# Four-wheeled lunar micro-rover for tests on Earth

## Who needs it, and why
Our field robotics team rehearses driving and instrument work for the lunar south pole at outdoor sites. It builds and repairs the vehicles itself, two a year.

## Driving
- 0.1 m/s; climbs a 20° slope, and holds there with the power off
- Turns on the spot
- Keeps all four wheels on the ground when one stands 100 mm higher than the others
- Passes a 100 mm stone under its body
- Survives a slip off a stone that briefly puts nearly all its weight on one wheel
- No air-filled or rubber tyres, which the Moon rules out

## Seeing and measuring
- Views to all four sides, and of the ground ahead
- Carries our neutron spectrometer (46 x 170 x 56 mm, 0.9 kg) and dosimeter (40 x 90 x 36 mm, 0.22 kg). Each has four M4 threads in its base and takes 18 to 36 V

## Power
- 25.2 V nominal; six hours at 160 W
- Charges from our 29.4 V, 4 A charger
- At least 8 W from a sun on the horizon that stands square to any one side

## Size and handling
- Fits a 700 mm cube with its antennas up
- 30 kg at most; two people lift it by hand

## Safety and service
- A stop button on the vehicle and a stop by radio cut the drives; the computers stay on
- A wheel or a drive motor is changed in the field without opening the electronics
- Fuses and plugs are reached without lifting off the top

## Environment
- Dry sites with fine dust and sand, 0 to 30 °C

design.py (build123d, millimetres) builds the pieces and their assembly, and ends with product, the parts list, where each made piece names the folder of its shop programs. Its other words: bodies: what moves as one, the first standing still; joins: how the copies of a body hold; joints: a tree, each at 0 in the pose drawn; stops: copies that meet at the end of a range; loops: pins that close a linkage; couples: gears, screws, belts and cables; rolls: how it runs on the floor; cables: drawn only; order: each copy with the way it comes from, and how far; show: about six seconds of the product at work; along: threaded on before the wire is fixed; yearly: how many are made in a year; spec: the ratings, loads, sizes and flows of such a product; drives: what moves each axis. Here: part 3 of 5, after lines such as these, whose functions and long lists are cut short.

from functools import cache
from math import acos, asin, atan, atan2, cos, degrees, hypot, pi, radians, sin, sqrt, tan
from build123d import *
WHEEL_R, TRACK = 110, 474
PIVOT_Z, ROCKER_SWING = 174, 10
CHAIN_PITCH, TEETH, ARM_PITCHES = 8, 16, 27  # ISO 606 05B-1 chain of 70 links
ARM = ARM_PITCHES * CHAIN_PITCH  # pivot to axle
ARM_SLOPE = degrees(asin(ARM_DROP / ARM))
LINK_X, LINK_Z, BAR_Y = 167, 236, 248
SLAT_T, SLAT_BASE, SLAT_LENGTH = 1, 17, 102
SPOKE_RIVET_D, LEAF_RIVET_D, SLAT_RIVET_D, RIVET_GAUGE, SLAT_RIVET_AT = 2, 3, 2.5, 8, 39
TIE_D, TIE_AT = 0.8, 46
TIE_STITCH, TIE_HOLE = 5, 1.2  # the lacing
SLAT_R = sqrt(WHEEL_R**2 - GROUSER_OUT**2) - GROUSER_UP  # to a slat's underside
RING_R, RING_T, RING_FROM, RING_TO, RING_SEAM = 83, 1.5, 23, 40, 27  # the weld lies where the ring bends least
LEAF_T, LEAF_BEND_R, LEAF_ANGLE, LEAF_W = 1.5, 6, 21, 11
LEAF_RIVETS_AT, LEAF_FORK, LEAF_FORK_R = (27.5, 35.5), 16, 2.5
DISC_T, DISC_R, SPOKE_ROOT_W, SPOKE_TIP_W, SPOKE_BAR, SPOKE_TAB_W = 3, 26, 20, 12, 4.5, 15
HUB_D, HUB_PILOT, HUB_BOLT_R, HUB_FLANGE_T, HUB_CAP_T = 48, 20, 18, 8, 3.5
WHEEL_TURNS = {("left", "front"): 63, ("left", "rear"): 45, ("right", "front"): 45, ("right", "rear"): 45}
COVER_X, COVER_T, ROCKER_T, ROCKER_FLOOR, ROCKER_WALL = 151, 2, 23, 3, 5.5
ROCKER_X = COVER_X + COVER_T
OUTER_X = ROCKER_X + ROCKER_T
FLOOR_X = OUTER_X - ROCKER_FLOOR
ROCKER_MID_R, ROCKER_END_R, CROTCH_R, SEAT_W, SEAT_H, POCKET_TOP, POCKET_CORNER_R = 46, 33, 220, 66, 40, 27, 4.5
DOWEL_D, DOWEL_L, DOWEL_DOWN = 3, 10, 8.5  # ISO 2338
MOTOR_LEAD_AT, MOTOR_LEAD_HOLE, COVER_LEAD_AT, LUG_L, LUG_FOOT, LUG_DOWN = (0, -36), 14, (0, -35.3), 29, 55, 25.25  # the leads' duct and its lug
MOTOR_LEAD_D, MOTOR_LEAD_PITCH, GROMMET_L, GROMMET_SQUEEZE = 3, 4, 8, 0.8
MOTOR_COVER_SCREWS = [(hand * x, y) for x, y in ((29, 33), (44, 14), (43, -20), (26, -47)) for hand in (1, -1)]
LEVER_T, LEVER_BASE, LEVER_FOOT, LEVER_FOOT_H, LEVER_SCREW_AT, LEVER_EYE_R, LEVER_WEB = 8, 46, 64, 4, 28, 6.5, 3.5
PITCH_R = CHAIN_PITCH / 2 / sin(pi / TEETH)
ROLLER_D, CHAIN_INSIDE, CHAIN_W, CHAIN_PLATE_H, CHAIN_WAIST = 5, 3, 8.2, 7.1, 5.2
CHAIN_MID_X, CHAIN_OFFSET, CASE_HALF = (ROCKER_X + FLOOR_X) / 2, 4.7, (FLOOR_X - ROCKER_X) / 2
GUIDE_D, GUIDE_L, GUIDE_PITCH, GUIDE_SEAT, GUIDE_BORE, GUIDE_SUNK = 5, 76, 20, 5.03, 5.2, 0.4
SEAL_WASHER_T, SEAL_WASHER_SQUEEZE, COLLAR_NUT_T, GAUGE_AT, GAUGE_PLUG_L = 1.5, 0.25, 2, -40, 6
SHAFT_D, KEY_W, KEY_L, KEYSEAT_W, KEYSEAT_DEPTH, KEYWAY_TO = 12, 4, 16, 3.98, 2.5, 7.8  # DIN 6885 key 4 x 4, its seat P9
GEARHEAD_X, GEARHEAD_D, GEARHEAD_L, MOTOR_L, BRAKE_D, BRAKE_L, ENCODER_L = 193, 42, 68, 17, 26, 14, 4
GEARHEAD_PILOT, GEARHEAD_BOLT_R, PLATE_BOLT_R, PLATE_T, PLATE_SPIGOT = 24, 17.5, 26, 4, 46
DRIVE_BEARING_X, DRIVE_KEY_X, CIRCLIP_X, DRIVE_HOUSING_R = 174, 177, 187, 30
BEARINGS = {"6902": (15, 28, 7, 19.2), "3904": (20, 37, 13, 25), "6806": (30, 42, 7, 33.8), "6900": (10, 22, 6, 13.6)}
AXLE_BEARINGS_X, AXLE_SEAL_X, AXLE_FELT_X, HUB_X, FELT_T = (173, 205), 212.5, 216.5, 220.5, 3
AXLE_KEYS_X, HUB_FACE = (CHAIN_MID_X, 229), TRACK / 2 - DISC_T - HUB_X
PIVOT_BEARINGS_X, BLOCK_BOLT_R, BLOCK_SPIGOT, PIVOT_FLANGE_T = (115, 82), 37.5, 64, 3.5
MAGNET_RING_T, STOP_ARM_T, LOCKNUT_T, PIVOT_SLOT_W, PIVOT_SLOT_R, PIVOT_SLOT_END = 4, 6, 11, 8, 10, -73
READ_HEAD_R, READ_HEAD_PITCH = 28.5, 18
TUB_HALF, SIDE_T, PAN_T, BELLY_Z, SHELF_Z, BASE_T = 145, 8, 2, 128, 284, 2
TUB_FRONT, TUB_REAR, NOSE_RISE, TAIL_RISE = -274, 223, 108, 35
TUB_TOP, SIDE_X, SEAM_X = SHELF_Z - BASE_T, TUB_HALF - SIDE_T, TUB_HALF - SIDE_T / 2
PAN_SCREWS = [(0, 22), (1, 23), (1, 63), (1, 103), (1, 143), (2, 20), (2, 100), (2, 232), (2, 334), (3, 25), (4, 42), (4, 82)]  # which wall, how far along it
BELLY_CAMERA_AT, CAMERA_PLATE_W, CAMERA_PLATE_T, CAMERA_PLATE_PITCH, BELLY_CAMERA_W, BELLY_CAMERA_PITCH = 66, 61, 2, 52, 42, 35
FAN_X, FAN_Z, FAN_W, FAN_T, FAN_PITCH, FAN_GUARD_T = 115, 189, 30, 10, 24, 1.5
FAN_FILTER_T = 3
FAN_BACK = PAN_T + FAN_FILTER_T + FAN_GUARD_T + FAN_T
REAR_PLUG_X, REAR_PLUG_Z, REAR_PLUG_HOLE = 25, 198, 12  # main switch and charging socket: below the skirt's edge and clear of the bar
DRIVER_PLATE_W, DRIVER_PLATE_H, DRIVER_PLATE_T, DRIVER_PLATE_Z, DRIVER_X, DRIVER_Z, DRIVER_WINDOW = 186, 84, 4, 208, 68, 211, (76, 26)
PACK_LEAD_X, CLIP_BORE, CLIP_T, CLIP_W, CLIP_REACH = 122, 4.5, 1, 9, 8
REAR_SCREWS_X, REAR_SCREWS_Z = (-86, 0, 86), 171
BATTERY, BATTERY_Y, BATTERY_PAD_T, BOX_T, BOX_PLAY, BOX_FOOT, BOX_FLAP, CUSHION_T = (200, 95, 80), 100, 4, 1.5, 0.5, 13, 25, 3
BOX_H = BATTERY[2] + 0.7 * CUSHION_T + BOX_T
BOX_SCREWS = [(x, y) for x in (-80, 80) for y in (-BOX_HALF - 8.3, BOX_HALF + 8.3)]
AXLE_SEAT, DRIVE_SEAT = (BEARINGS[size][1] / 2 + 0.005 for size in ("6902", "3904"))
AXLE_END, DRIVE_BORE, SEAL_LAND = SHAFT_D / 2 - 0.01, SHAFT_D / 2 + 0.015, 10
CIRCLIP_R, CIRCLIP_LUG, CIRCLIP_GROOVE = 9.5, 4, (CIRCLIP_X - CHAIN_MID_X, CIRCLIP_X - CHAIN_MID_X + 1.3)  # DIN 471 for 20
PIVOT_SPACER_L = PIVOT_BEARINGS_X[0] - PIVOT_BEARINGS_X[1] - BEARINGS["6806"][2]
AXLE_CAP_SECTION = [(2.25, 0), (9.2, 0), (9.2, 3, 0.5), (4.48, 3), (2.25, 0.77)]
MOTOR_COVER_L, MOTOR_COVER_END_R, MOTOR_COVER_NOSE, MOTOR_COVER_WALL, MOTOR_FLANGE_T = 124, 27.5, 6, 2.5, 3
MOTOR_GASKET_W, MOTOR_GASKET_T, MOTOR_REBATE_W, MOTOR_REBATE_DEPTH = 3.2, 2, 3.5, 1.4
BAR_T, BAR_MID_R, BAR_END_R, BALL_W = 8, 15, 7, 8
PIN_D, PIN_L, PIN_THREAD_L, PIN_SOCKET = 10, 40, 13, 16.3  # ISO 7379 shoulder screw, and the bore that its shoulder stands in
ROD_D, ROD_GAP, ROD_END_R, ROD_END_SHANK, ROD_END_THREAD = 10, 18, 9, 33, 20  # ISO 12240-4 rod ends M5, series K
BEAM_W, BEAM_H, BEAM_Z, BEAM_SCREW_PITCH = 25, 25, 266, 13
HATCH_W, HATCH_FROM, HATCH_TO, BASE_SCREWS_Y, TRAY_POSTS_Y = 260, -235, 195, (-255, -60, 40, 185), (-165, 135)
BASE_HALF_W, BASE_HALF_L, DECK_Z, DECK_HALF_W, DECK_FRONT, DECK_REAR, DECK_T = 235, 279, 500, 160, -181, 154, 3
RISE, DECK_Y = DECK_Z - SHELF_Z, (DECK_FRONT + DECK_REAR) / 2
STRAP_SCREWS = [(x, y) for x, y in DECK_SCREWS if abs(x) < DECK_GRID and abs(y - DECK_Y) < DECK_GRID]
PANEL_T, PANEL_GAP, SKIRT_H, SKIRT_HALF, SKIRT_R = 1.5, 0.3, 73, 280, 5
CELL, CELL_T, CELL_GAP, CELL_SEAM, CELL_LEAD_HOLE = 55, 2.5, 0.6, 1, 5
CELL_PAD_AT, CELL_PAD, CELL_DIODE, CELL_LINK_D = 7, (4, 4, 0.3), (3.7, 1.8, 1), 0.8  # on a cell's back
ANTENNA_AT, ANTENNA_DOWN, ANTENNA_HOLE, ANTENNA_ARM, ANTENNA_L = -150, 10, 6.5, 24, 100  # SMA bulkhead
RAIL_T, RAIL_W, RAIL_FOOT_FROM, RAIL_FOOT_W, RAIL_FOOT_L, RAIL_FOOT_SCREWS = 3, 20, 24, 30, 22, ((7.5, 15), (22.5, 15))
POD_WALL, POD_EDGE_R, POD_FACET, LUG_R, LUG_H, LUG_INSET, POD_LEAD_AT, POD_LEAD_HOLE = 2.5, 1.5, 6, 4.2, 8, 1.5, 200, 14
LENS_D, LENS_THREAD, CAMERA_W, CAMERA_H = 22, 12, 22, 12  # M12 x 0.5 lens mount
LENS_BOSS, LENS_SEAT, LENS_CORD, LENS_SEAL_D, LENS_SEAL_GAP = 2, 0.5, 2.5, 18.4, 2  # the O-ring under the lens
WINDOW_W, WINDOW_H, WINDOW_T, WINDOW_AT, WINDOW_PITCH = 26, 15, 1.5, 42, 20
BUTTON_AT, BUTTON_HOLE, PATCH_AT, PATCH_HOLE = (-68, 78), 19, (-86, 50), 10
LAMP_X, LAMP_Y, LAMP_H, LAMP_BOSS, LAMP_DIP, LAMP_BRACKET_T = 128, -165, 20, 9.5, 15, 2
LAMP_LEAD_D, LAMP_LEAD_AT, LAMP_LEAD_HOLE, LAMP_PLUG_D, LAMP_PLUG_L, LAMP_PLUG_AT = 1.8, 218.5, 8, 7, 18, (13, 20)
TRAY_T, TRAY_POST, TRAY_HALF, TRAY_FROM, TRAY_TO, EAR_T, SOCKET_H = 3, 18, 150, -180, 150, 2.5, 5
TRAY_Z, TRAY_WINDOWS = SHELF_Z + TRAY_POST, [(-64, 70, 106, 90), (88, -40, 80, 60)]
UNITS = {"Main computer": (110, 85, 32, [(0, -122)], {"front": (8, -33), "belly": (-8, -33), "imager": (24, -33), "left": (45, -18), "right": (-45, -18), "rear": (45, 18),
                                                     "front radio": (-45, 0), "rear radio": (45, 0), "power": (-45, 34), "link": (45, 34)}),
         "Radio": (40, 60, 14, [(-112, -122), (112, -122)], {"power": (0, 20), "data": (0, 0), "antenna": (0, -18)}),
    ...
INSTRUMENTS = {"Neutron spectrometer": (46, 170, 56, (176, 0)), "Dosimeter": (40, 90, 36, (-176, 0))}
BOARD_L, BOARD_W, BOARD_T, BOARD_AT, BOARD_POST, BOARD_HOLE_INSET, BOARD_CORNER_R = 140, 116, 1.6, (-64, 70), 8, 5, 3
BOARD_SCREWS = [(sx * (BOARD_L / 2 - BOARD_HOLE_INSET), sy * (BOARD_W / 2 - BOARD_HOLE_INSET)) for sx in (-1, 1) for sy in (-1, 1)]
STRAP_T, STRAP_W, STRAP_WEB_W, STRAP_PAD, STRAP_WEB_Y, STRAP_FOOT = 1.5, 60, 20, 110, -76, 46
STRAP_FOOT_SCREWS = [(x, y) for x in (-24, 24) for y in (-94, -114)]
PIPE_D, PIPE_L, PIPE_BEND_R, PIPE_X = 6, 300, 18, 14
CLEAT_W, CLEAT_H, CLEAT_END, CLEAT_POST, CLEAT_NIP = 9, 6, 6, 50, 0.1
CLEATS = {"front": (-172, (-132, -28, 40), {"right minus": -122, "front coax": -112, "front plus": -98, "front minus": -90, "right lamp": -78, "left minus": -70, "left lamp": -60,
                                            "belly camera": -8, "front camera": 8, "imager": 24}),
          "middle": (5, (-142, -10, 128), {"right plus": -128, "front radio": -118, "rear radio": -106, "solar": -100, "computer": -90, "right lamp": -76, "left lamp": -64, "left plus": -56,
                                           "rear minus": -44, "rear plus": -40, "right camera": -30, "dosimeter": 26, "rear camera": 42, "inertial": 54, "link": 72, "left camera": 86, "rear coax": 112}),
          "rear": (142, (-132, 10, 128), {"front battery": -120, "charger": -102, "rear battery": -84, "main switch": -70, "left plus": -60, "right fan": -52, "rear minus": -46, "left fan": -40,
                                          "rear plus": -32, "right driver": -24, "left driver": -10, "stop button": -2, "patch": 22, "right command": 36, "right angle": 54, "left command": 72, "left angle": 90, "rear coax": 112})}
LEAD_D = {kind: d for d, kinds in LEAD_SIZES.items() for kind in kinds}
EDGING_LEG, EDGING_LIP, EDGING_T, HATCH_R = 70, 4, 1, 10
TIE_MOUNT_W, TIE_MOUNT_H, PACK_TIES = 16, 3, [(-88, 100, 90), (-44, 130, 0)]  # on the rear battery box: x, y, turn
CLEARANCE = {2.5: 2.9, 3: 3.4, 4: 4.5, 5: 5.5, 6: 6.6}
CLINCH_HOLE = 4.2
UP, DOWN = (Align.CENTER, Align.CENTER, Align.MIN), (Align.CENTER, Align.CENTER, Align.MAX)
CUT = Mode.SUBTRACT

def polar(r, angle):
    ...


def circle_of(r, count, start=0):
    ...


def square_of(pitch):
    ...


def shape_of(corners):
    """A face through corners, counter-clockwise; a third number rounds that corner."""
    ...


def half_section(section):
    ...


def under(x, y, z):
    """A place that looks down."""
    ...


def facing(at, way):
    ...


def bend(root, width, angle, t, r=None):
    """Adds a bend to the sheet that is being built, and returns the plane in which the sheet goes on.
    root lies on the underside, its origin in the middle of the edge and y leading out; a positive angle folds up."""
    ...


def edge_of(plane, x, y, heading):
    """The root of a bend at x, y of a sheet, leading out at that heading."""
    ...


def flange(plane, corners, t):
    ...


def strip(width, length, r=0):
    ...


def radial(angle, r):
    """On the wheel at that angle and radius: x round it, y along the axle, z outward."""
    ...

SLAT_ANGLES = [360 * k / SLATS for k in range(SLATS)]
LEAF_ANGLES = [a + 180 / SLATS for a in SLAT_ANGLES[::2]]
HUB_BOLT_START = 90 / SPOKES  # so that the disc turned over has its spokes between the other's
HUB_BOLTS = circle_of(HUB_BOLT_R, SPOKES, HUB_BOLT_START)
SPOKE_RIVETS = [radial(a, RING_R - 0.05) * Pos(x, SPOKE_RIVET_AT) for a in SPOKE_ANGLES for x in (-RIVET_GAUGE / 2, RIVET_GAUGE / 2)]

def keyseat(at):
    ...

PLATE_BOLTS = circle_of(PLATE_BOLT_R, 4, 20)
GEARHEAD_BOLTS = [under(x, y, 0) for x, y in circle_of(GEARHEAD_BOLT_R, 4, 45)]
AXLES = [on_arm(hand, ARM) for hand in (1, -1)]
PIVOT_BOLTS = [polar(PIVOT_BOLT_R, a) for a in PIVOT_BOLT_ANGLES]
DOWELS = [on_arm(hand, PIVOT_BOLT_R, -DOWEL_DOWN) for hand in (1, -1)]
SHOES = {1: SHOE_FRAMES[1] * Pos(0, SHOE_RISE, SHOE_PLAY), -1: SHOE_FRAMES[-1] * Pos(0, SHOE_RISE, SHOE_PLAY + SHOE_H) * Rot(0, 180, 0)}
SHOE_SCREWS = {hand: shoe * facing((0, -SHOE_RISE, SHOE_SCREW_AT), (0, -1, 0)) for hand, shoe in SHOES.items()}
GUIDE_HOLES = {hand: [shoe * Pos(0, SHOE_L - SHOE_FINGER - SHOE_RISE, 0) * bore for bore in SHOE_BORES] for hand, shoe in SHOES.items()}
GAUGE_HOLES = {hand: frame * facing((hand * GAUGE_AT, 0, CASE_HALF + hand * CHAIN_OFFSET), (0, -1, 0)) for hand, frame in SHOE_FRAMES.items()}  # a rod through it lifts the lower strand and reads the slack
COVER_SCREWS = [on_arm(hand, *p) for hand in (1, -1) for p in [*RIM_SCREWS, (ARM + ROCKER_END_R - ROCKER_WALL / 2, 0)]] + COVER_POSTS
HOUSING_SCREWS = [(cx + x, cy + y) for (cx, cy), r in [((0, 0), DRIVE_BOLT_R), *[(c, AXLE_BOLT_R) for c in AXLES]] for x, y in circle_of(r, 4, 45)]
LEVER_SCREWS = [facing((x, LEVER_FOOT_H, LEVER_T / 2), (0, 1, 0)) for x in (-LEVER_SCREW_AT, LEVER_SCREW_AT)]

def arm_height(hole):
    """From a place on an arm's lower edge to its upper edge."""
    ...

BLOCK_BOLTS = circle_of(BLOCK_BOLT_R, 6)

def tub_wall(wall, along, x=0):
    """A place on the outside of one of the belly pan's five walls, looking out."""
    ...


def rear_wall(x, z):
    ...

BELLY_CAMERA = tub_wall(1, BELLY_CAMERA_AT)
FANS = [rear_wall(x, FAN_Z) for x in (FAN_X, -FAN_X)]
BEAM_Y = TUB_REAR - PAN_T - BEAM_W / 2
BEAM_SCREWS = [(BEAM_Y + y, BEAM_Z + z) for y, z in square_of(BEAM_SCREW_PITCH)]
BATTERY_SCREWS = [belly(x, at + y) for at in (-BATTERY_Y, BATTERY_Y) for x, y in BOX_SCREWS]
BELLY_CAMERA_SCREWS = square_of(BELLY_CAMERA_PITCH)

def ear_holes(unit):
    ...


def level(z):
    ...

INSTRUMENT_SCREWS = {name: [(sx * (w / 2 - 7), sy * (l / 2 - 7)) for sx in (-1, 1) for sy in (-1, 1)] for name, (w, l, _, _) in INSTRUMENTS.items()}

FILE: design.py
# ---------------------------------------------------------------- electronics

def make_electronics_tray():
    with BuildPart() as tray:
        with BuildSketch():
            with Locations((0, (TRAY_FROM + TRAY_TO) / 2)):
                RectangleRounded(2 * TRAY_HALF, TRAY_TO - TRAY_FROM, 6)
            with Locations(*[(x, y) for x in (-SEAM_X, SEAM_X) for y in TRAY_POSTS_Y]):
                Circle(CLEARANCE[4] / 2, mode=CUT)
            feet = [(at[0] + x, at[1] + y) for unit, (*_, ats, _) in UNITS.items() for at in ats for x, y in ear_holes(unit)]
            with Locations(*feet, *[(BOARD_AT[0] + x, BOARD_AT[1] + y) for x, y in BOARD_SCREWS]):
                Circle(3 / 2, mode=CUT)  # M3
            with Locations(*[(x, y) for y, posts, _ in CLEATS.values() for x in posts]):
                Circle(4 / 2, mode=CUT)  # M4
            for x, y, length, width in TRAY_WINDOWS:
                with Locations((x, y)):
                    RectangleRounded(length, width, 10, mode=CUT)
        extrude(amount=TRAY_T)
    return tray.part


def lead_size(name):
    return LEAD_D[name.split()[-1]]


def cleat(which):
    """Half of a clamp across the tray, with a seat for each lead; the other half is the same, turned over.
    The seats are shallow, so that they nip; each lead has a turn of silicone tape there"""
    _, posts, seats = CLEATS[which]
    with BuildPart() as half:
        with BuildSketch(), Locations(((posts[0] + posts[-1]) / 2, 0)):
            RectangleRounded(posts[-1] - posts[0] + 2 * CLEAT_END, CLEAT_W, 3)
        extrude(amount=-CLEAT_H)
        for name, x in seats.items():
            r, mouth = lead_size(name) / 2, CLEAT_W / 2
            with Locations(facing((x, 0, CLEAT_NIP), (0, 1, 0))):
                add(turned([(0, -mouth), (r + 0.5, -mouth), (r, 1 - mouth), (r, mouth - 1), (r + 0.5, mouth), (0, mouth)]), mode=CUT)
        with Locations(*[(x, 0) for x in posts]):
            Hole(CLEARANCE[4] / 2)
    return half.part


def make_front_cleat():
    return cleat("front")


def make_middle_cleat():
    return cleat("middle")


def make_rear_cleat():
    return cleat("rear")


STRAP_Z = TRAY_Z + TRAY_T + UNITS["Main computer"][2]


def make_heat_strap():
    """From the main computer's lid to the deck, bedded in thermal paste. Two heat pipes are soldered along it."""
    t, floor = STRAP_T, level(STRAP_Z)
    rise, half, neck, pad = DECK_Z - RAIL_T - STRAP_Z - 4 * t, STRAP_W / 2, STRAP_WEB_W / 2, STRAP_PAD / 2
    with BuildPart() as strap:
        flange(floor, [(-half, STRAP_WEB_Y - STRAP_FOOT, 4), (half, STRAP_WEB_Y - STRAP_FOOT, 4), (half, STRAP_WEB_Y - 3, 4),
                       (neck, STRAP_WEB_Y - 3), (neck, STRAP_WEB_Y), (-neck, STRAP_WEB_Y), (-neck, STRAP_WEB_Y - 3), (-half, STRAP_WEB_Y - 3, 4)], t)
        web = bend(edge_of(floor, 0, STRAP_WEB_Y, 90), STRAP_WEB_W, 90, t)
        flange(web, strip(STRAP_WEB_W, rise), t)
        top = bend(edge_of(web, 0, rise, 90), STRAP_WEB_W, -90, t)
        far = DECK_Y + pad - top.origin.Y
        flange(top, [(-neck, 0), (neck, 0), (neck, 4), (pad, 4, 4), (pad, far, 4), (-pad, far, 4), (-pad, 4, 4), (-neck, 4)], t)
        for d, z, places in ((CLEARANCE[3], STRAP_Z, STRAP_FOOT_SCREWS), (CLINCH_HOLE, top.origin.Z, STRAP_SCREWS)):
            with Locations(*[(x, y, z) for x, y in places]):
                Hole(d / 2, depth=2 * t)
    return strap.part


def make_power_board():
    with BuildPart() as board:
        with BuildSketch():
            RectangleRounded(BOARD_L, BOARD_W, BOARD_CORNER_R)
            with Locations(*BOARD_SCREWS):
                Circle(3.2 / 2, mode=CUT)
        extrude(amount=BOARD_T)
    return board.part


# ---------------------------------------------------------------- bought parts

def turned(section):
    with BuildPart() as part:
        revolve(half_section(section), Axis.Z)
    return part.part


def hexagon(flats, z=0):
    with BuildSketch(level(z)) as sketch:
        RegularPolygon(flats / 2, 6, major_radius=False)
    return sketch.sketch


def make_screw(kind, d, length):
    """ISO 7380 button, ISO 4762 cap or ISO 10642 countersunk head."""
    shank = [(0, -length), (0.38 * d, -length), (d / 2, 0.12 * d - length)]
    head = {"Button": [(d / 2, 0), (0.95 * d, 0), (0.95 * d, 0.08 * d), (0.8 * d, 0.3 * d), (0.45 * d, 0.55 * d), (0, 0.55 * d)],
            "Cap": [(d / 2, 0), (0.75 * d + 0.5, 0), (0.75 * d + 0.5, d, 0.1 * d), (0, d)],
            "Countersunk": [(d / 2, -0.62 * d), (1.12 * d, 0), (0, 0)]}[kind]
    key = {2.5: (1.5, 2), 3: (2, 2.5), 4: (2.5, 3), 5: (3, 4), 6: (4, 5)}[d][kind == "Cap"]
    with BuildPart() as screw:
        revolve(half_section(shank + head), Axis.Z)
        extrude(hexagon(key, head[-1][1]), amount=-0.4 * d, mode=CUT)
    return screw.part


def make_rivet(d, grip):
    half = [(0, 0.55 * d), (d / 2, 0.4 * d), (0.875 * d, 0), (d / 2, 0)]
    return turned(half + [(r, -grip - z) for r, z in half[::-1]])


def make_dowel():
    return turned([(0, 0), (DOWEL_D / 2, 0, 0.3), (DOWEL_D / 2, DOWEL_L, 0.3), (0, DOWEL_L)])


def make_tie_wire():
    """Up through one hole of each slat and down through the other."""
    low, high, half = SLAT_R - TIE_D / 2, SLAT_R + SLAT_T + TIE_D / 2, TIE_STITCH / 2
    corners = [Vector(p).rotate(Axis.Z, a) for a in SLAT_ANGLES for p in ((low, -half), (high, -half), (high, half), (low, half))]
    with BuildPart() as wire:
        with BuildLine() as path:
            FilletPolyline(*corners, radius=0.7 * TIE_D, close=True)
        lacing = path.wire()
        with BuildSketch(Plane(lacing @ 0, z_dir=lacing % 0)):
            Circle(TIE_D / 2)
        sweep(path=lacing)
        with Locations(facing((corners[3] + corners[4]) / 2, corners[4] - corners[3])):
            Cylinder(TIE_D * 1.25, 6)  # the sleeve
    return wire.part


def make_heat_pipe():
    """On the strap's foot, up beside its web, and under its pad."""
    low, high = STRAP_Z + STRAP_T + PIPE_D / 2, DECK_Z - RAIL_T - STRAP_T - PIPE_D / 2
    start, riser = STRAP_WEB_Y - STRAP_FOOT, STRAP_WEB_Y + PIPE_BEND_R
    end = start + PIPE_L - (high - low) + (4 - pi) * PIPE_BEND_R
    with BuildPart() as pipe:
        with BuildLine(Plane.YZ) as path:
            FilletPolyline((start, low), (riser, low), (riser, high), (end, high), radius=PIPE_BEND_R)
        with BuildSketch(Plane((0, start, low), z_dir=(0, 1, 0))):
            Circle(PIPE_D / 2)
        sweep(path=path.wire())
    return pipe.part


def make_nut(flats, height, d):
    with BuildPart() as nut:
        extrude(hexagon(flats), amount=height)
        Hole(d / 2)
    return nut.part


def make_sealing_washer():
    """Its rubber face is at z = 0, drawn as squeezed."""
    top = SEAL_WASHER_T - SEAL_WASHER_SQUEEZE
    return turned([(2, 0), (4.2, 0), (4.2, top - 0.5), (4.5, top - 0.5), (4.5, top), (2, top)])


def make_gauge_plug():
    with BuildPart() as plug:
        revolve(half_section([(0, -GAUGE_PLUG_L), (6 / 2, -GAUGE_PLUG_L, 0.6), (6 / 2, 0), (0, 0)]), Axis.Z)
        extrude(hexagon(3), amount=-2.4, mode=CUT)
    return plug.part


def make_insert():
    return turned([(1.25, 0), (1.75, 0), (1.75, -4), (1.25, -4)])


def make_inner_ring(size):
    bore, _, width, over = BEARINGS[size]
    return turned([(bore / 2, 0, 0.3), (over / 2, 0), (over / 2, width), (bore / 2, width, 0.3)])


def make_outer_ring(size):
    _, outside, width, over = BEARINGS[size]
    return turned([(over / 2 + 0.1, 0.3), (outside / 2 - 2, 0.3), (outside / 2 - 2, 0), (outside / 2, 0, 0.3), (outside / 2, width, 0.3), (outside / 2 - 2, width), (outside / 2 - 2, width - 0.3), (over / 2 + 0.1, width - 0.3)])


def make_lip_seal():
    outside = AXLE_SEAT + 0.02
    return turned([(11, 0), (outside, 0, 0.3), (outside, 4), (13, 4), (13, 1), (11.4, 1), (10.6, 3.8), (SEAL_LAND, 3.8), (SEAL_LAND, 2.6)])


def make_grommet():
    """Slit to its two holes, so that it goes on after the plugs have passed; the slits aren't drawn"""
    with BuildPart() as grommet:
        r = MOTOR_LEAD_HOLE / 2 + GROMMET_SQUEEZE
        revolve(half_section([(0, 0), (r, 0, 1.5), (r, GROMMET_L), (0, GROMMET_L)]), Axis.Z)
        with GridLocations(MOTOR_LEAD_PITCH, 0, 2, 1):
            Hole(MOTOR_LEAD_D / 2)
    return grommet.part


def panel_grommet(hole_d, bore_d):
    bore, hole = bore_d / 2, hole_d / 2
    return turned([(bore, 1.2), (hole + 1, 1.2, 0.6), (hole + 1, 0), (hole, 0), (hole, -PANEL_T), (hole + 1, -PANEL_T), (hole + 1, -PANEL_T - 1.2, 0.6), (bore, -PANEL_T - 1.2)])


def make_lamp_grommet():
    return panel_grommet(LAMP_LEAD_HOLE, LAMP_LEAD_D)


def make_pod_grommet():
    """Open, so that a camera's plug passes it"""
    return panel_grommet(POD_LEAD_HOLE, POD_LEAD_HOLE - 2)


def make_lamp_plug():
    r, end = LAMP_PLUG_D / 2, LAMP_PLUG_L / 2
    half = [(0, end), (r - 1.5, end), (r, end - 2), (r, 0.3), (r - 0.3, 0.3)]
    return turned(half + [(x, -z) for x, z in half[::-1]])


def make_key():
    with BuildPart() as key:
        with BuildSketch():
            SlotOverall(KEY_L - 0.1, KEY_W)
        extrude(amount=KEY_W)
    return key.part


def make_circlip():
    with BuildPart() as clip:
        with BuildSketch():
            Circle(CIRCLIP_R + CIRCLIP_LUG)
            Rectangle(20, 12, align=(Align.MAX, Align.CENTER), mode=Mode.INTERSECT)  # the lugs
            with Locations((0.5, 0)):
                Circle(11.6)
            Circle(CIRCLIP_R, mode=CUT)
            Rectangle(20, 3, align=(Align.MAX, Align.CENTER), mode=CUT)
            with Locations(*[polar(CIRCLIP_R + CIRCLIP_LUG / 2, 180 + a) for a in (-18, 18)]):
                Circle(1, mode=CUT)  # for the pliers
        extrude(amount=1.2)
    return clip.part

def make_chain():
    """Side plates all round, and the rollers of the two straight runs."""
    step = 360 / TEETH
    straight = [(k * CHAIN_PITCH, y) for k in range(3, ARM_PITCHES - 2) for y in (-PITCH_R, PITCH_R)]
    wrapped = [polar(PITCH_R, 90 + k * step) for k in range(TEETH // 2 + 1)]
    pins = straight + [(x, y) for k in (1, 2) for x in (k * CHAIN_PITCH, ARM - k * CHAIN_PITCH) for y in (-PITCH_R, PITCH_R)] + wrapped + [(ARM - x, y) for x, y in wrapped]
    with BuildPart() as chain:
        with BuildSketch(level(CHAIN_INSIDE / 2), level(-CHAIN_W / 2)):
            with Locations((ARM / 2, 0)):
                SlotCenterToCenter(ARM, 2 * PITCH_R + CHAIN_WAIST)
                SlotCenterToCenter(ARM, 2 * PITCH_R - CHAIN_WAIST, mode=CUT)
            with Locations(*pins):
                Circle(CHAIN_PLATE_H / 2)
        extrude(amount=(CHAIN_W - CHAIN_INSIDE) / 2)
        with Locations(*straight):
            Cylinder(ROLLER_D / 2, CHAIN_INSIDE)
    return chain.part


def make_gearhead():
    with BuildPart() as case:
        revolve(half_section([(6.1, -2), (GEARHEAD_PILOT / 2 - 0.02, -2, 0.3), (GEARHEAD_PILOT / 2 - 0.02, 0), (GEARHEAD_D / 2, 0, 0.5), (GEARHEAD_D / 2, GEARHEAD_L), (3.5, GEARHEAD_L), (3.5, 24), (17, 24), (17, 14), (6.1, 14)]), Axis.Z)
        with Locations(*circle_of(GEARHEAD_BOLT_R, 4, 45)):
            Cylinder(4 / 2, 9, align=UP, mode=CUT)
    return case.part


def make_gearhead_carrier():
    with BuildPart() as carrier:
        revolve(half_section([(0, -28), (SHAFT_D / 2, -28, 0.5), (SHAFT_D / 2, 14.5), (16.5, 14.5), (16.5, 23.5), (2.8, 23.5), (2.8, 17), (0, 17)]), Axis.Z)
        with BuildSketch(keyseat(DRIVE_KEY_X - GEARHEAD_X)):
            SlotOverall(KEY_L, KEYSEAT_W)
        extrude(amount=KEY_W, mode=CUT)
    return carrier.part


def make_motor_stator():
    with BuildPart() as stator:
        revolve(half_section([(2.6, 0), (GEARHEAD_D / 2, 0, 0.5), (GEARHEAD_D / 2, MOTOR_L, 0.5), (2.6, MOTOR_L), (2.6, MOTOR_L - 3), (12.5, MOTOR_L - 3), (12.5, 3), (2.6, 3)]), Axis.Z)
        with Locations((0, -24, 1)):
            Box(12, 9, 12, align=UP)  # the lead's plug
    return stator.part


def make_motor_rotor():
    tail = MOTOR_L + BRAKE_L
    return turned([(0, 17.5 - GEARHEAD_L), (2.5, 17.5 - GEARHEAD_L), (2.5, 3.5), (12, 3.5), (12, MOTOR_L - 3.5), (2.5, MOTOR_L - 3.5), (2.5, tail + 2), (0, tail + 2)])


def make_motor_brake():
    return turned([(2.6, 0), (BRAKE_D / 2, 0), (BRAKE_D / 2, BRAKE_L, 0.5), (2.6, BRAKE_L)])


def make_motor_encoder():
    return turned([(4, 0), (BRAKE_D / 2 - 1, 0), (BRAKE_D / 2 - 1, ENCODER_L, 0.5), (0, ENCODER_L), (0, 2.5), (4, 2.5)])


def make_magnet_ring():
    return turned([(15.05, 0), (22, 0), (22, MAGNET_RING_T - 1), (16.8, MAGNET_RING_T - 1), (16.8, MAGNET_RING_T), (15.05, MAGNET_RING_T)])


def make_locknut():
    with BuildPart() as nut:
        revolve(half_section([(15, 0), (22.5, 0), (22.5, 6.5), (19, 8), (19, LOCKNUT_T, 1), (15, LOCKNUT_T)]), Axis.Z)
        with PolarLocations(22.5, 4):
            Box(4, 5, 2 * LOCKNUT_T, mode=CUT)
    return nut.part


def make_read_head():
    with BuildPart() as head:
        Box(READ_HEAD_PITCH + 8, 10, 5, align=UP)
        Box(8, 7, 10, align=UP)
        with Locations((-READ_HEAD_PITCH / 2, 0), (READ_HEAD_PITCH / 2, 0)):
            Hole(CLEARANCE[3] / 2)
    return head.part


def make_rod_end():
    with BuildPart() as eye:
        Cylinder(ROD_END_R, 6)
        Cylinder(5 / 2, ROD_END_SHANK, align=UP, rotation=(0, 90, 0))
        Sphere(5.6, mode=CUT)
    return eye.part


def make_rod_end_ball():
    with BuildPart() as ball:
        Sphere(5.55)
        Box(12, 12, BALL_W, mode=Mode.INTERSECT)
        Hole(5.02 / 2)
    return ball.part


def make_shoulder_screw():
    with BuildPart() as screw:
        shoulder, tip = PIN_D / 2 - 0.01, -PIN_L - PIN_THREAD_L
        revolve(half_section([(0, tip), (4, tip, 0.7), (4, -PIN_L), (shoulder, -PIN_L, 0.3), (shoulder, 0), (8, 0), (8, 7, 0.7), (0, 7)]), Axis.Z)
        extrude(hexagon(5, 7), amount=-4, mode=CUT)
    return screw.part


def make_standoff(d, flats, length, stud):
    with BuildPart() as post:
        extrude(hexagon(flats), amount=length)
        Cylinder(d / 2, stud, align=DOWN)
        with Locations((0, 0, length)):
            Cylinder(d / 2, min(length - 2, 9), align=DOWN, mode=CUT)
    return post.part


def make_clinch_nut():
    return turned([(1.5, -0.9), (CLINCH_HOLE / 2, -0.9), (CLINCH_HOLE / 2, 0), (3.15, 0), (3.15, 1.5), (1.5, 1.5)])


def make_solar_cell():
    with BuildPart() as cell:
        Box(CELL - CELL_GAP, CELL - CELL_GAP, CELL_T, align=UP)
        chamfer(cell.edges().group_by(Axis.Z)[-1], 1.2)
        with Locations((0, 0, CELL_T)):
            Box(CELL, CELL_SEAM, 0.3, align=DOWN, mode=CUT)  # between its two wafers
        with Locations((-CELL_PAD_AT, 0), (CELL_PAD_AT, 0)):
            Box(*CELL_PAD, align=DOWN)
        Box(*CELL_DIODE, align=DOWN)
    return cell.part


def make_cable_clip(bore):
    with BuildPart() as clip:
        with BuildSketch(Plane.XZ):
            with Locations((CLIP_W / 2, 0)):
                Rectangle(CLIP_REACH + CLIP_W / 2, 2 * CLIP_T, align=(Align.MAX, Align.MIN))
            with Locations((-CLIP_REACH, CLIP_T + bore / 2)):
                Circle(bore / 2 + CLIP_T)
                Circle(bore / 2, mode=CUT)
        extrude(amount=CLIP_W / 2, both=True)
        Hole(CLEARANCE[3] / 2)
    return clip.part


def make_tie_mount():
    """With its cable tie, drawn tight on a battery's lead."""
    with BuildPart() as mount:
        Box(TIE_MOUNT_W, TIE_MOUNT_W, 1.2, align=UP)
        Box(8, 8, TIE_MOUNT_H, align=UP)
        with BuildSketch(Plane.XZ), Locations((0, TIE_MOUNT_H + CLIP_BORE / 2)):
            Circle(CLIP_BORE / 2 + 1.1)
            Circle(CLIP_BORE / 2 + 0.01, mode=CUT)
        extrude(amount=1.25, both=True)
    return mount.part


def make_hatch_edging():
    """A length of U-profile round one end of the hatch; its origin is the middle of that edge, under the plate."""
    def outline(wider):
        half = HATCH_W / 2 + wider
        return shape_of([(-half, -EDGING_LEG), (half, -EDGING_LEG), (half, wider, HATCH_R + wider), (-half, wider, HATCH_R + wider)])

    with BuildPart() as edging:
        extrude(level(-EDGING_T) * outline(EDGING_LIP), amount=BASE_T + 2 * EDGING_T)
        extrude(outline(EDGING_LIP) - outline(0), amount=BASE_T, mode=CUT)
        extrude(level(-EDGING_T) * outline(-EDGING_T), amount=BASE_T + 2 * EDGING_T, mode=CUT)
    return edging.part


def make_lens_seal():
    with BuildPart() as ring:
        Torus((LENS_THREAD + LENS_CORD) / 2, LENS_CORD / 2)
    return ring.part


def make_camera():
    with BuildPart() as camera:
        Box(CAMERA_W, CAMERA_W, CAMERA_H, align=DOWN)
        Cylinder(LENS_THREAD / 2, 7, align=DOWN, mode=CUT)
    return camera.part


def make_lens():
    return turned([(0, -10), (LENS_THREAD / 2, -10), (LENS_THREAD / 2, 0), (LENS_D / 2, 0), (LENS_D / 2, 4, 1), (7.5, 4), (7, 3), (5.5, 3), (4, 4.2), (2, 4.8), (0, 5)])


def make_window():
    with BuildPart() as pane:
        with BuildSketch():
            RectangleRounded(WINDOW_W, WINDOW_H, 1.8)
        extrude(amount=-WINDOW_T)
    return pane.part


def make_imager():
    with BuildPart() as imager:
        Box(WINDOW_W + 2, WINDOW_PITCH + WINDOW_H - 2, 10, align=DOWN)
    return imager.part


def make_belly_camera():
    with BuildPart() as camera:
        with BuildSketch():
            RectangleRounded(BELLY_CAMERA_W, BELLY_CAMERA_W, 3)
        extrude(amount=-18)
        with BuildSketch():
            Circle(12)
            with PolarLocations(13.5, 8):
                Circle(3, mode=CUT)
        extrude(amount=11)
        with Locations((0, 0, 11)):
            Cone(5, 8, 2, align=DOWN, mode=CUT)
        with Locations(*BELLY_CAMERA_SCREWS):
            Cylinder(2.5 / 2, 6, align=DOWN, mode=CUT)
    return camera.part


def make_antenna_base():
    """SMA bulkhead with its nut, and the collar under the whip's hinged stub."""
    with BuildPart() as base:
        Cylinder(6.35 / 2, 10, align=DOWN)
        extrude(hexagon(8), amount=3)
        with Locations((0, 0, 3)):
            Cylinder(4.5, 4, align=UP)
    return base.part


def make_antenna_knuckle():
    with BuildPart() as knuckle:
        with Locations((0, 0, 7)):
            Cylinder(4, ANTENNA_ARM - 7, align=UP)
        with Locations((0, 0, ANTENNA_ARM)):
            Sphere(4.6)
    return knuckle.part


def make_antenna_whip():
    return turned([(0, 4.6), (3, 4.6), (3, 4), (4.6, 4), (4.6, 45), (2.6, 78), (2.4, ANTENNA_L, 1), (0, ANTENNA_L)])


def make_lamp():
    with BuildPart() as lamp:
        revolve(half_section([(0, -22), (3, -22), (5, -17), (5, -9), (7, -8), (7, 4), (9, 5), (9, 8), (8, 8), (8, 9), (9, 9), (9, 13, 1), (6.5, 13), (6, 12), (0, 13.5)]), Axis.Z)
        Cylinder(3.5, LAMP_BOSS, align=UP, rotation=(0, -90, 0))
        with Locations(facing((-LAMP_BOSS, 0, 0), (-1, 0, 0))):
            Cylinder(3 / 2, 6, align=DOWN, mode=CUT)
    return lamp.part


def make_stop_button():
    return turned([(0, -32), (6, -32), (6, -26), (BUTTON_HOLE / 2, -26), (BUTTON_HOLE / 2, 0), (12.5, 0), (12.5, 8, 1), (0, 8)])


def make_stop_button_cap():
    return turned([(0, 8), (10, 8), (10, 17, 1.2), (0, 17)])


def make_patch_antenna():
    with BuildPart() as patch:
        with BuildSketch():
            RectangleRounded(32, 32, 8)
        extrude(amount=2)
        with BuildSketch(level(2)):
            RectangleRounded(29, 29, 7)
        with BuildSketch(level(12)):
            RectangleRounded(20, 20, 5)
        loft()
        Cylinder(PATCH_HOLE / 2, 12, align=DOWN)
    return patch.part


def make_fan():
    with BuildPart() as fan:
        with BuildSketch():
            RectangleRounded(FAN_W, FAN_W, 2.5)
            Circle(FAN_W / 2 - 1.5, mode=CUT)
            Circle(7)
            with PolarLocations(10, 7):
                Rectangle(9, 3.5, rotation=25)
            with Locations(*square_of(FAN_PITCH)):
                Circle(3.2 / 2, mode=CUT)
        extrude(amount=-FAN_T)
    return fan.part


def make_fan_guard():
    with BuildPart() as guard:
        with BuildSketch():
            RectangleRounded(FAN_W, FAN_W, 2.5)
            for r in (13.5, 9.5, 5.5):
                Circle(r, mode=CUT)
                Circle(r - 2.8)
            for turn in (45, 135):
                Rectangle(FAN_W, 1.2, rotation=turn)
            with Locations(*square_of(FAN_PITCH)):
                Circle(3.2 / 2, mode=CUT)
        extrude(amount=-FAN_GUARD_T)
    return guard.part


def make_fan_filter():
    with BuildPart() as frame:
        with BuildSketch():
            RectangleRounded(FAN_W, FAN_W, 2.5)
            Circle(FAN_W / 2 - 2, mode=CUT)
            with Locations(*square_of(FAN_PITCH)):
                Circle(3.2 / 2, mode=CUT)
        extrude(amount=-FAN_FILTER_T)
        with BuildSketch():
            for turn in (0, 90):
                with Locations(Rot(0, 0, turn)), GridLocations(4, 0, 5, 1):
                    Rectangle(0.5, FAN_W - 2)
        extrude(amount=-0.5)
    return frame.part


def make_socket_cap():
    return turned([(REAR_PLUG_HOLE / 2, 3), (7.5, 3), (7.5, 11.5, 0.5), (0, 11.5), (0, 10), (REAR_PLUG_HOLE / 2, 10)])


def make_main_switch():
    return turned([(0, -28), (9, -28), (9, -PAN_T), (REAR_PLUG_HOLE / 2, -PAN_T), (REAR_PLUG_HOLE / 2, 7), (2, 7), (3, 20, 1), (0, 20)])


def make_charging_socket():
    return turned([(0, -20), (8, -20), (8, -PAN_T), (REAR_PLUG_HOLE / 2, -PAN_T), (REAR_PLUG_HOLE / 2, 10), (4.5, 10), (4.5, 2), (0, 2)])


def add_sockets(places):
    with Locations(*places):
        Box(11, 8, SOCKET_H, align=UP)
        with Locations((0, 4, 0)):
            Box(3, 2, SOCKET_H - 1, align=UP)  # the key and latch


def make_unit(unit):
    length, width, height, _, sockets = UNITS[unit]
    with BuildPart() as case:
        Box(length, width, height, align=UP)
        fillet(case.edges().filter_by(Axis.Z), 3)
        Box(length + 18, width - 4, EAR_T, align=UP)
        with Locations(*ear_holes(unit)):
            Hole(CLEARANCE[3] / 2)
        add_sockets([(x, y, height) for x, y in sockets.values()])
        if unit == "Main computer":
            with Locations(*[(x, y - UNITS[unit][3][0][1], height) for x, y in STRAP_FOOT_SCREWS]):
                Cylinder(3 / 2, 7, align=DOWN, mode=CUT)
    return case.part


def make_instrument(name):
    width, length, height, _ = INSTRUMENTS[name]
    with BuildPart() as case:
        Box(width, length, height, align=UP)
        chamfer(case.edges().filter_by(Axis.Y).group_by(Axis.Z)[-1], 6)
        with Locations(*INSTRUMENT_SCREWS[name]):
            Cylinder(4 / 2, 10, align=UP, mode=CUT)
        add_sockets([(0, length / 2 - 15, height)])
    return case.part


def make_battery():
    with BuildPart() as pack:
        Box(*BATTERY, align=UP)
        fillet(pack.edges().filter_by(Axis.X), 4)
        add_sockets([facing((-BATTERY[0] / 2, 0, 30), (-1, 0, 0))])
    return pack.part


# ---------------------------------------------------------------- where each copy goes, and in which order

places, bodies, joins, order, cables = {}, {"chassis": []}, [], [], []
SIDES, ENDS = {"left": 1, "right": -1}, {"front": -1, "rear": 1}
FLIP = Rot(180, 0, 0)


def way(place, local=(0, 0, 1)):
    """A direction of a place, in the rover's frame."""
    return [round(v, 5) + 0.0 for v in (place * Pos(local)).position - place.position]


def copy(piece, place, body="chassis"):
    places.setdefault(piece, []).append(place)
    name = f"{piece}-{len(places[piece])}"
    bodies.setdefault(body, []).append(name)
    return name


def put(steps, names, coming=None, travel=30, **more):
    steps.append({"put": names, **({"from": coming, "travel": travel} if coming else {}), **more})
    return names


def fit(steps, piece, place, body="chassis", coming=(0, 0, 1), travel=30, join=None):
    """One copy, brought along one of its own axes; the first of a group is only laid down."""
    name = copy(piece, place, body)
    put(steps, [name], way(place, coming) if steps else None, travel)
    if join:
        joins.append([name, *join])
    return name


def fit_all(steps, piece, spots, body="chassis", travel=22, join=None):
    """Screws, rivets and the like, each along its own axis; those that lie alike in one step."""
    by_way = {}
    for spot in spots:
        by_way.setdefault(tuple(way(spot)), []).append(copy(piece, spot, body))
    for coming, names in by_way.items():
        put(steps, names, list(coming), travel)
        joins.extend([name, *join] for name in names if join)
    return [name for names in by_way.values() for name in names]


def fit_group(steps, name, inner, coming, travel):
    steps.append({"group": name, "steps": inner})
    put(steps, ["@" + name], coming if len(steps) > 1 else None, travel)


def fit_bearing(steps, piece, place, bodies_in_out, coming, travel=25, pressed_into=None):
    inner, outer = (copy(f"{piece} {ring} ring", place, body) for ring, body in zip(("inner", "outer"), bodies_in_out))
    put(steps, [inner, outer], way(place, coming), travel)
    if pressed_into:
        joins.append([outer, pressed_into, "press"])
    return inner


def rocker_frame(side):
    """On the pivot's axis in the middle plane: y up, z outboard."""
    return Plane((0, 0, PIVOT_Z), x_dir=(0, SIDES[side], 0), z_dir=(SIDES[side], 0, 0)).location


def axle_frame(side, end):
    turn = WHEEL_TURNS[side, end]
    return rocker_frame(side) * Pos(*AXLES[SIDES[side] != ENDS[end]], 0) * Rot(0, 0, turn if side == "left" else 180 - turn)


def wheel_body(side, end):
    return f"{end} {side} wheel"


def build_wheel(side, end):
    """The rivet holes are reamed through together in a jig; here they line up as made"""
    steps, body, mid = [], wheel_body(side, end), axle_frame(side, end) * Pos(0, 0, TRACK / 2)
    halves = (mid * Rot(0, 0, 2 * HUB_BOLT_START) * FLIP, mid)
    fit(steps, "Wheel hub", axle_frame(side, end) * Pos(0, 0, HUB_X), body)
    fit(steps, "Spoke disc", halves[0], body, (0, 0, -1), 70)
    fit(steps, "Spoke disc", halves[1], body, (0, 0, 1))
    fit(steps, "Hub cap", mid * Pos(0, 0, DISC_T), body, travel=45)
    fit_all(steps, "Countersunk screw M4x16", [mid * Pos(x, y, DISC_T + HUB_CAP_T) for x, y in HUB_BOLTS], body)
    for half in halves:
        fit(steps, "Wheel ring", half, body)
        fit_all(steps, "Spoke rivet", [half * p for p in SPOKE_RIVETS], body, 8)
    for half in halves:
        for angle in LEAF_ANGLES:
            leaf = half * radial(angle, RING_R)
            if half is halves[0]:
                fit(steps, "Leaf spring", leaf, body)
            else:  # swung down round the ring's edge, so that its ears pass under the feet of the first ten
                edge = [round(v, 3) for v in (leaf * Pos(0, RING_TO)).position]
                put(steps, [copy("Leaf spring", leaf, body)], way(leaf, (0, *polar(1, 45))), 40, turn={"at": edge, "axis": way(leaf, (-1, 0, 0)), "angle": 50})
            fit_all(steps, "Leaf rivet", [leaf * Pos(0, y, LEAF_T) for y in LEAF_RIVETS_AT], body, 8)
    slats = []
    for angle in SLAT_ANGLES:
        slats.append(fit(steps, "Slat", mid * radial(angle, SLAT_R), body, travel=15))
        fit_all(steps, "Slat rivet", [mid * radial(angle, SLAT_R) * Pos(x, y, SLAT_T) for x in (-RIVET_GAUGE / 2, RIVET_GAUGE / 2) for y in (-SLAT_RIVET_AT, SLAT_RIVET_AT)], body, 8)
    for along in (-TIE_AT, TIE_AT):
        wire, = put(steps, [copy("Tie wire", mid * Pos(0, 0, along), body)], in_place="threaded")
        joins.append([wire, slats[0], "tie"])
    return steps


def build_axle(side, end):
    steps, rocker, wheel = [], f"{side} rocker", wheel_body(side, end)
    fixed, turning = rocker_frame(side) * Pos(*AXLES[SIDES[side] != ENDS[end]], 0), axle_frame(side, end)
    housing = fit(steps, "Axle housing", fixed * Pos(0, 0, OUTER_X), rocker)
    rings = [fit_bearing(steps, "Axle bearing", fixed * Pos(0, 0, AXLE_BEARINGS_X[1]), (wheel, rocker), (0, 0, 1))]
    fit(steps, "Axle spacer", turning * Pos(0, 0, AXLE_BEARINGS_X[0] + BEARINGS["6902"][2]), wheel, (0, 0, -1), 40)
    rings.append(fit_bearing(steps, "Axle bearing", fixed * Pos(0, 0, AXLE_BEARINGS_X[0]), (wheel, rocker), (0, 0, -1)))
    fit(steps, "Lip seal", fixed * Pos(0, 0, AXLE_SEAL_X), rocker, join=(housing, "press"))
    fit(steps, "Axle felt", fixed * Pos(0, 0, AXLE_FELT_X), rocker, join=(housing, "glue"))
    axle = fit(steps, "Axle", turning * Pos(0, 0, FLOOR_X), wheel, travel=75)
    joins.extend([ring, axle, "press"] for ring in rings)
    fit_all(steps, "Key", [turning * keyseat(x).location for x in AXLE_KEYS_X], wheel, 8, (axle, "press"))
    return steps


def build_gearmotor(side):
    steps, at, rocker = [], rocker_frame(side) * Pos(0, 0, GEARHEAD_X), f"{side} rocker"
    motor = at * Pos(0, 0, GEARHEAD_L)
    parts = put(steps, [copy("Gearhead", at, rocker), copy("Gearhead carrier", at * Rot(0, 0, 90), f"{side} drive"), copy("Motor stator", motor, rocker),
                        copy("Motor rotor", motor, f"{side} rotor"), copy("Motor brake", motor * Pos(0, 0, MOTOR_L), rocker),
                        copy("Motor encoder", motor * Pos(0, 0, MOTOR_L + BRAKE_L), rocker)])
    plate = at * Pos(0, 0, -PLATE_T)
    fit(steps, "Gearhead plate", plate, rocker, (0, 0, -1), 35)
    fit_all(steps, "Countersunk screw M4x12", [plate * bolt for bolt in GEARHEAD_BOLTS], rocker)
    fit(steps, "Key", rocker_frame(side) * Rot(0, 0, 90) * keyseat(DRIVE_KEY_X).location, f"{side} drive", travel=8, join=(parts[1], "press"))
    return steps


def build_chains(side):
    """The endless chains are laid round the sprockets on the bench, and all go on together."""
    steps, at = [], rocker_frame(side) * Pos(0, 0, CHAIN_MID_X)
    hands = {end: SIDES[side] * ENDS[end] for end in ENDS}
    put(steps, [copy("Drive sprocket", at * Rot(0, 0, 90), f"{side} drive"),
                *[copy("Wheel sprocket", axle_frame(side, end) * Pos(0, 0, CHAIN_MID_X) * (Location() if hand > 0 else FLIP), wheel_body(side, end)) for end, hand in hands.items()]])
    for hand in hands.values():
        chain = at * Pos(0, 0, hand * CHAIN_OFFSET) * Rot(0, 0, -ARM_SLOPE if hand > 0 else 180 + ARM_SLOPE)
        put(steps, [copy("Chain", chain, f"{side} rocker")], in_place="threaded")
    return steps


def build_rocker(side):
    steps, at, body, drive = [], rocker_frame(side), f"{side} rocker", f"{side} drive"
    outboard, inboard, case = way(at), way(at, (0, 0, -1)), at * Pos(0, 0, ROCKER_X)

    def fit_shoe(hand):
        fit(steps, "Chain shoe", case * SHOES[hand], body, (0, 0, -hand))
        screw, open_side = case * SHOE_SCREWS[hand], way(case, (0, 0, -1))
        put(steps, [copy("Sealing washer", screw * under(0, 0, -ROCKER_WALL), body)], open_side)
        for k in range(2):  # jammed together with thin spanners from the open side, they are the screw's collar, and squeeze the washer that brakes it
            put(steps, [copy("Thin nut M4", screw * under(0, 0, SEAL_WASHER_SQUEEZE - ROCKER_WALL - SEAL_WASHER_T - k * COLLAR_NUT_T), body)], open_side)
        fit(steps, "Countersunk screw M4x50", screw, body, travel=55)
        fit_all(steps, "Shoe rod", [case * hole * Pos(0, 0, GUIDE_SUNK - arm_height(hole)) for hole in GUIDE_HOLES[hand]], body, 85, (arms, "glue"))
        fit(steps, "Gauge plug", case * GAUGE_HOLES[hand], body, travel=10)

    arms = fit(steps, "Rocker", case, body)
    fit_all(steps, "Dowel", [case * under(x, y, DOWEL_L / 2) for x, y in DOWELS], body, 8, (arms, "press"))
    fit(steps, "Grommet", at * Pos(*MOTOR_LEAD_AT, OUTER_X - GROMMET_L - 1), body, travel=12, join=(arms, "press"))
    for end in ENDS:
        fit_group(steps, f"{end} {side} axle", build_axle(side, end), outboard, 30)
    fit(steps, "Sprocket housing", at * Pos(0, 0, OUTER_X), body, travel=15)
    fit_all(steps, "Countersunk screw M4x10", [at * under(x, y, FLOOR_X) for x, y in HOUSING_SCREWS], body, 32)
    fit_shoe(-1)
    fit_group(steps, f"{side} chains", build_chains(side), inboard, 45)
    fit_shoe(1)
    sprocket = f"Drive sprocket-{len(places['Drive sprocket'])}"
    joins.append([fit_bearing(steps, "Drive bearing", at * Pos(0, 0, DRIVE_BEARING_X), (drive, body), (0, 0, 1)), sprocket, "press"])
    fit(steps, "Circlip", at * Pos(0, 0, CIRCLIP_X), drive, travel=10, join=(sprocket, "snap"))
    for end in ENDS:
        cap = axle_frame(side, end) * under(0, 0, ROCKER_X)
        fit(steps, "Axle cap", cap, wheel_body(side, end))
        fit(steps, "Axle cap screw", cap * Pos(0, 0, AXLE_CAP_SECTION[2][1]), wheel_body(side, end))
    fit_group(steps, f"{side} gearmotor", build_gearmotor(side), outboard, 40)
    fit_all(steps, "Cap screw M3x10", [at * Pos(x, y, GEARHEAD_X) for x, y in PLATE_BOLTS], body)
    inner = []
    shell = fit(inner, "Motor cover", at * Pos(0, 0, OUTER_X), body)
    fit(inner, "Motor gasket", at * Pos(0, 0, OUTER_X + MOTOR_REBATE_DEPTH - MOTOR_GASKET_T), body, (0, 0, -1), 8, (shell, "glue"))
    fit_group(steps, f"{side} motor cover", inner, outboard, 130)
    fit_all(steps, "Button screw M3x6", [at * Pos(x, y, OUTER_X + MOTOR_FLANGE_T) for x, y in MOTOR_COVER_SCREWS], body, 10)
    inner = []
    cover = fit(inner, "Rocker cover", at * Pos(0, 0, COVER_X), body)
    fit_all(inner, "Cap felt", [at * Pos(x, y, ROCKER_X) for x, y in AXLES], body, 8, (cover, "glue"))
    fit_group(steps, f"{side} rocker cover", inner, inboard, 30)
    fit_all(steps, "Button screw M2.5x6", [at * under(x, y, COVER_X) for x, y in COVER_SCREWS], body)
    fit(steps, "Pivot shaft", at * Pos(0, 0, COVER_X), body, (0, 0, -1))
    fit_all(steps, "Countersunk screw M4x16", [at * under(x, y, COVER_X - PIVOT_FLANGE_T) for x, y in PIVOT_BOLTS], body)
    lever = at * Pos(0, SEAT_H, LINK_X - BALL_W / 2 - LEVER_T)
    fit(steps, "Rocker lever", lever, body, (0, 1, 0))
    fit_all(steps, "Cap screw M4x12", [lever * screw for screw in LEVER_SCREWS], body)
    return steps


def build_side_wall(side):
    steps, block, at = [], [], rocker_frame(side)
    plate = fit(steps, f"{side.capitalize()} side plate", Pos(SIDES[side] * SIDE_X, 0, 0))
    housing = fit(block, "Pivot block", at * Pos(0, 0, SIDE_X))
    outer, inner = PIVOT_BEARINGS_X
    fit_bearing(block, "Pivot bearing", at * Pos(0, 0, outer), (f"{side} rocker", "chassis"), (0, 0, 1), 35, housing)
    fit(block, "Pivot spacer", at * Pos(0, 0, outer - PIVOT_SPACER_L), f"{side} rocker", (0, 0, -1), 40)
    fit_bearing(block, "Pivot bearing", at * Pos(0, 0, inner), (f"{side} rocker", "chassis"), (0, 0, -1), 35, housing)
    fit_group(steps, f"{side} pivot block", block, way(at, (0, 0, -1)), 15)
    fit_all(steps, "Countersunk screw M4x16", [at * Pos(x, y, TUB_HALF) for x, y in BLOCK_BOLTS])
    fit(steps, "Pivot felt", at * Pos(0, 0, TUB_HALF), join=(plate, "glue"))
    return steps


def socket_of(unit, place, name):
    """The mouth of a unit's socket, looking out."""
    return place * Pos(*UNITS[unit][4][name], UNITS[unit][2] + SOCKET_H)


def fit_unit(steps, unit, place):
    fit(steps, unit, place)
    fit_all(steps, "Button screw M3x6", [place * Pos(x, y, EAR_T) for x, y in ear_holes(unit)], travel=10)


DRIVER_PLATE = Plane((0, TUB_REAR - PAN_T, DRIVER_PLATE_Z), x_dir=(1, 0, 0), z_dir=(0, -1, 0)).location
DRIVERS = {side: DRIVER_PLATE * Pos(hand * DRIVER_X, DRIVER_Z - DRIVER_PLATE_Z, DRIVER_PLATE_T) * Rot(0, 0, 90) for side, hand in SIDES.items()}
PACKS = {end: Pos(0, hand * BATTERY_Y, BELLY_Z + PAN_T + BATTERY_PAD_T) for end, hand in ENDS.items()}
BOX_TOP = BELLY_Z + PAN_T + BATTERY_PAD_T + BOX_H
ON_TRAY = {unit: [Pos(x, y, TRAY_Z + TRAY_T) for x, y in spots] for unit, (*_, spots, _) in UNITS.items()}
BOARD = Pos(*BOARD_AT, TRAY_Z + TRAY_T + BOARD_POST)
LAMPS = {side: Pos(hand * LAMP_X, LAMP_Y, DECK_Z + DECK_T + LAMP_H) * Rot(90 + LAMP_DIP, 0, 0) for side, hand in SIDES.items()}
LAMP_PLUGS = {side: Pos(hand * LAMP_X + LAMP_PLUG_AT[0], LAMP_Y + LAMP_PLUG_AT[1], DECK_Z + DECK_T + LAMP_PLUG_D / 2) * Rot(90, 0, 0) for side, hand in SIDES.items()}

def build_tub(steps):
    pan = fit(steps, "Belly pan", Location())
    fit_all(steps, "Clinch nut M3", [BELLY_CAMERA * under(x, y, -PAN_T) for x, y in square_of(CAMERA_PLATE_PITCH)], travel=6, join=(pan, "press"))
    inner = []
    fit(inner, "Driver plate", DRIVER_PLATE)
    for driver in DRIVERS.values():
        fit_unit(inner, "Motor driver", driver)
    fit_group(steps, "drivers", inner, [0, -1, 0], 30)
    fit_all(steps, "Button screw M3x6", [rear_wall(x, REAR_SCREWS_Z) for x in REAR_SCREWS_X])
    for fan in FANS:
        for piece, depth in (("Fan filter", 0), ("Fan guard", FAN_FILTER_T), ("Fan", FAN_FILTER_T + FAN_GUARD_T)):
            fit(steps, piece, fan * Pos(0, 0, -PAN_T - depth), coming=(0, 0, -1))
    fit_all(steps, "Button screw M3x20", [fan * Pos(p) for fan in FANS for p in square_of(FAN_PITCH)], travel=25)
    fit_all(steps, "Nut M3", [fan * under(x, y, -FAN_BACK) for fan in FANS for x, y in square_of(FAN_PITCH)], travel=8)
    for piece, x in (("Main switch", REAR_PLUG_X), ("Charging socket", -REAR_PLUG_X)):
        fit(steps, piece, rear_wall(x, REAR_PLUG_Z), coming=(0, 0, -1))
        fit(steps, "Panel nut M12", rear_wall(x, REAR_PLUG_Z))
    fit(steps, "Socket cap", rear_wall(-REAR_PLUG_X, REAR_PLUG_Z))
    inner = []
    fit(inner, "Camera plate", BELLY_CAMERA)
    fit(inner, "Belly camera", BELLY_CAMERA, coming=(0, 0, -1))
    fit_all(inner, "Button screw M2.5x6", [BELLY_CAMERA * Pos(x, y, CAMERA_PLATE_T) for x, y in BELLY_CAMERA_SCREWS])
    fit_group(steps, "belly camera", inner, way(BELLY_CAMERA), 30)
    fit_all(steps, "Button screw M3x6", [BELLY_CAMERA * Pos(x, y, CAMERA_PLATE_T) for x, y in square_of(CAMERA_PLATE_PITCH)])
    for end, pack in PACKS.items():
        fit(steps, "Battery pad", pack * Pos(0, 0, -BATTERY_PAD_T))
        fit(steps, "Battery pack", pack)
        inner = []
        box = fit(inner, "Battery box", pack)
        fit_all(inner, "Clinch nut M3", [pack * Pos(x, y, BOX_T) for x, y in BOX_SCREWS], travel=6, join=(box, "press"))
        fit(inner, "Battery cushion", pack * Pos(0, 0, BOX_H - BOX_T - CUSHION_T), coming=(0, 0, -1), travel=90, join=(box, "glue"))
        if end == "rear":
            fit_all(inner, "Tie mount", [Pos(x, y, BOX_TOP) * Rot(0, 0, turn) for x, y, turn in PACK_TIES], travel=8, join=(box, "glue"))
        fit_group(steps, f"{end} battery box", inner, [0, 0, 1], 100)
    fit_all(steps, "Button screw M3x10", BATTERY_SCREWS)
    for side, hand in SIDES.items():
        fit_group(steps, f"{side} wall", build_side_wall(side), [hand, 0, 0], 70)
    fit_all(steps, "Button screw M3x8", [tub_wall(*at, x) for at in PAN_SCREWS for x in (-SEAM_X, SEAM_X)])
    fit(steps, "Cross beam", Pos(0, BEAM_Y, BEAM_Z), travel=40)
    fit_all(steps, "Countersunk screw M4x16", [facing((hand * TUB_HALF, y, z), (hand, 0, 0)) for hand in (1, -1) for y, z in BEAM_SCREWS])
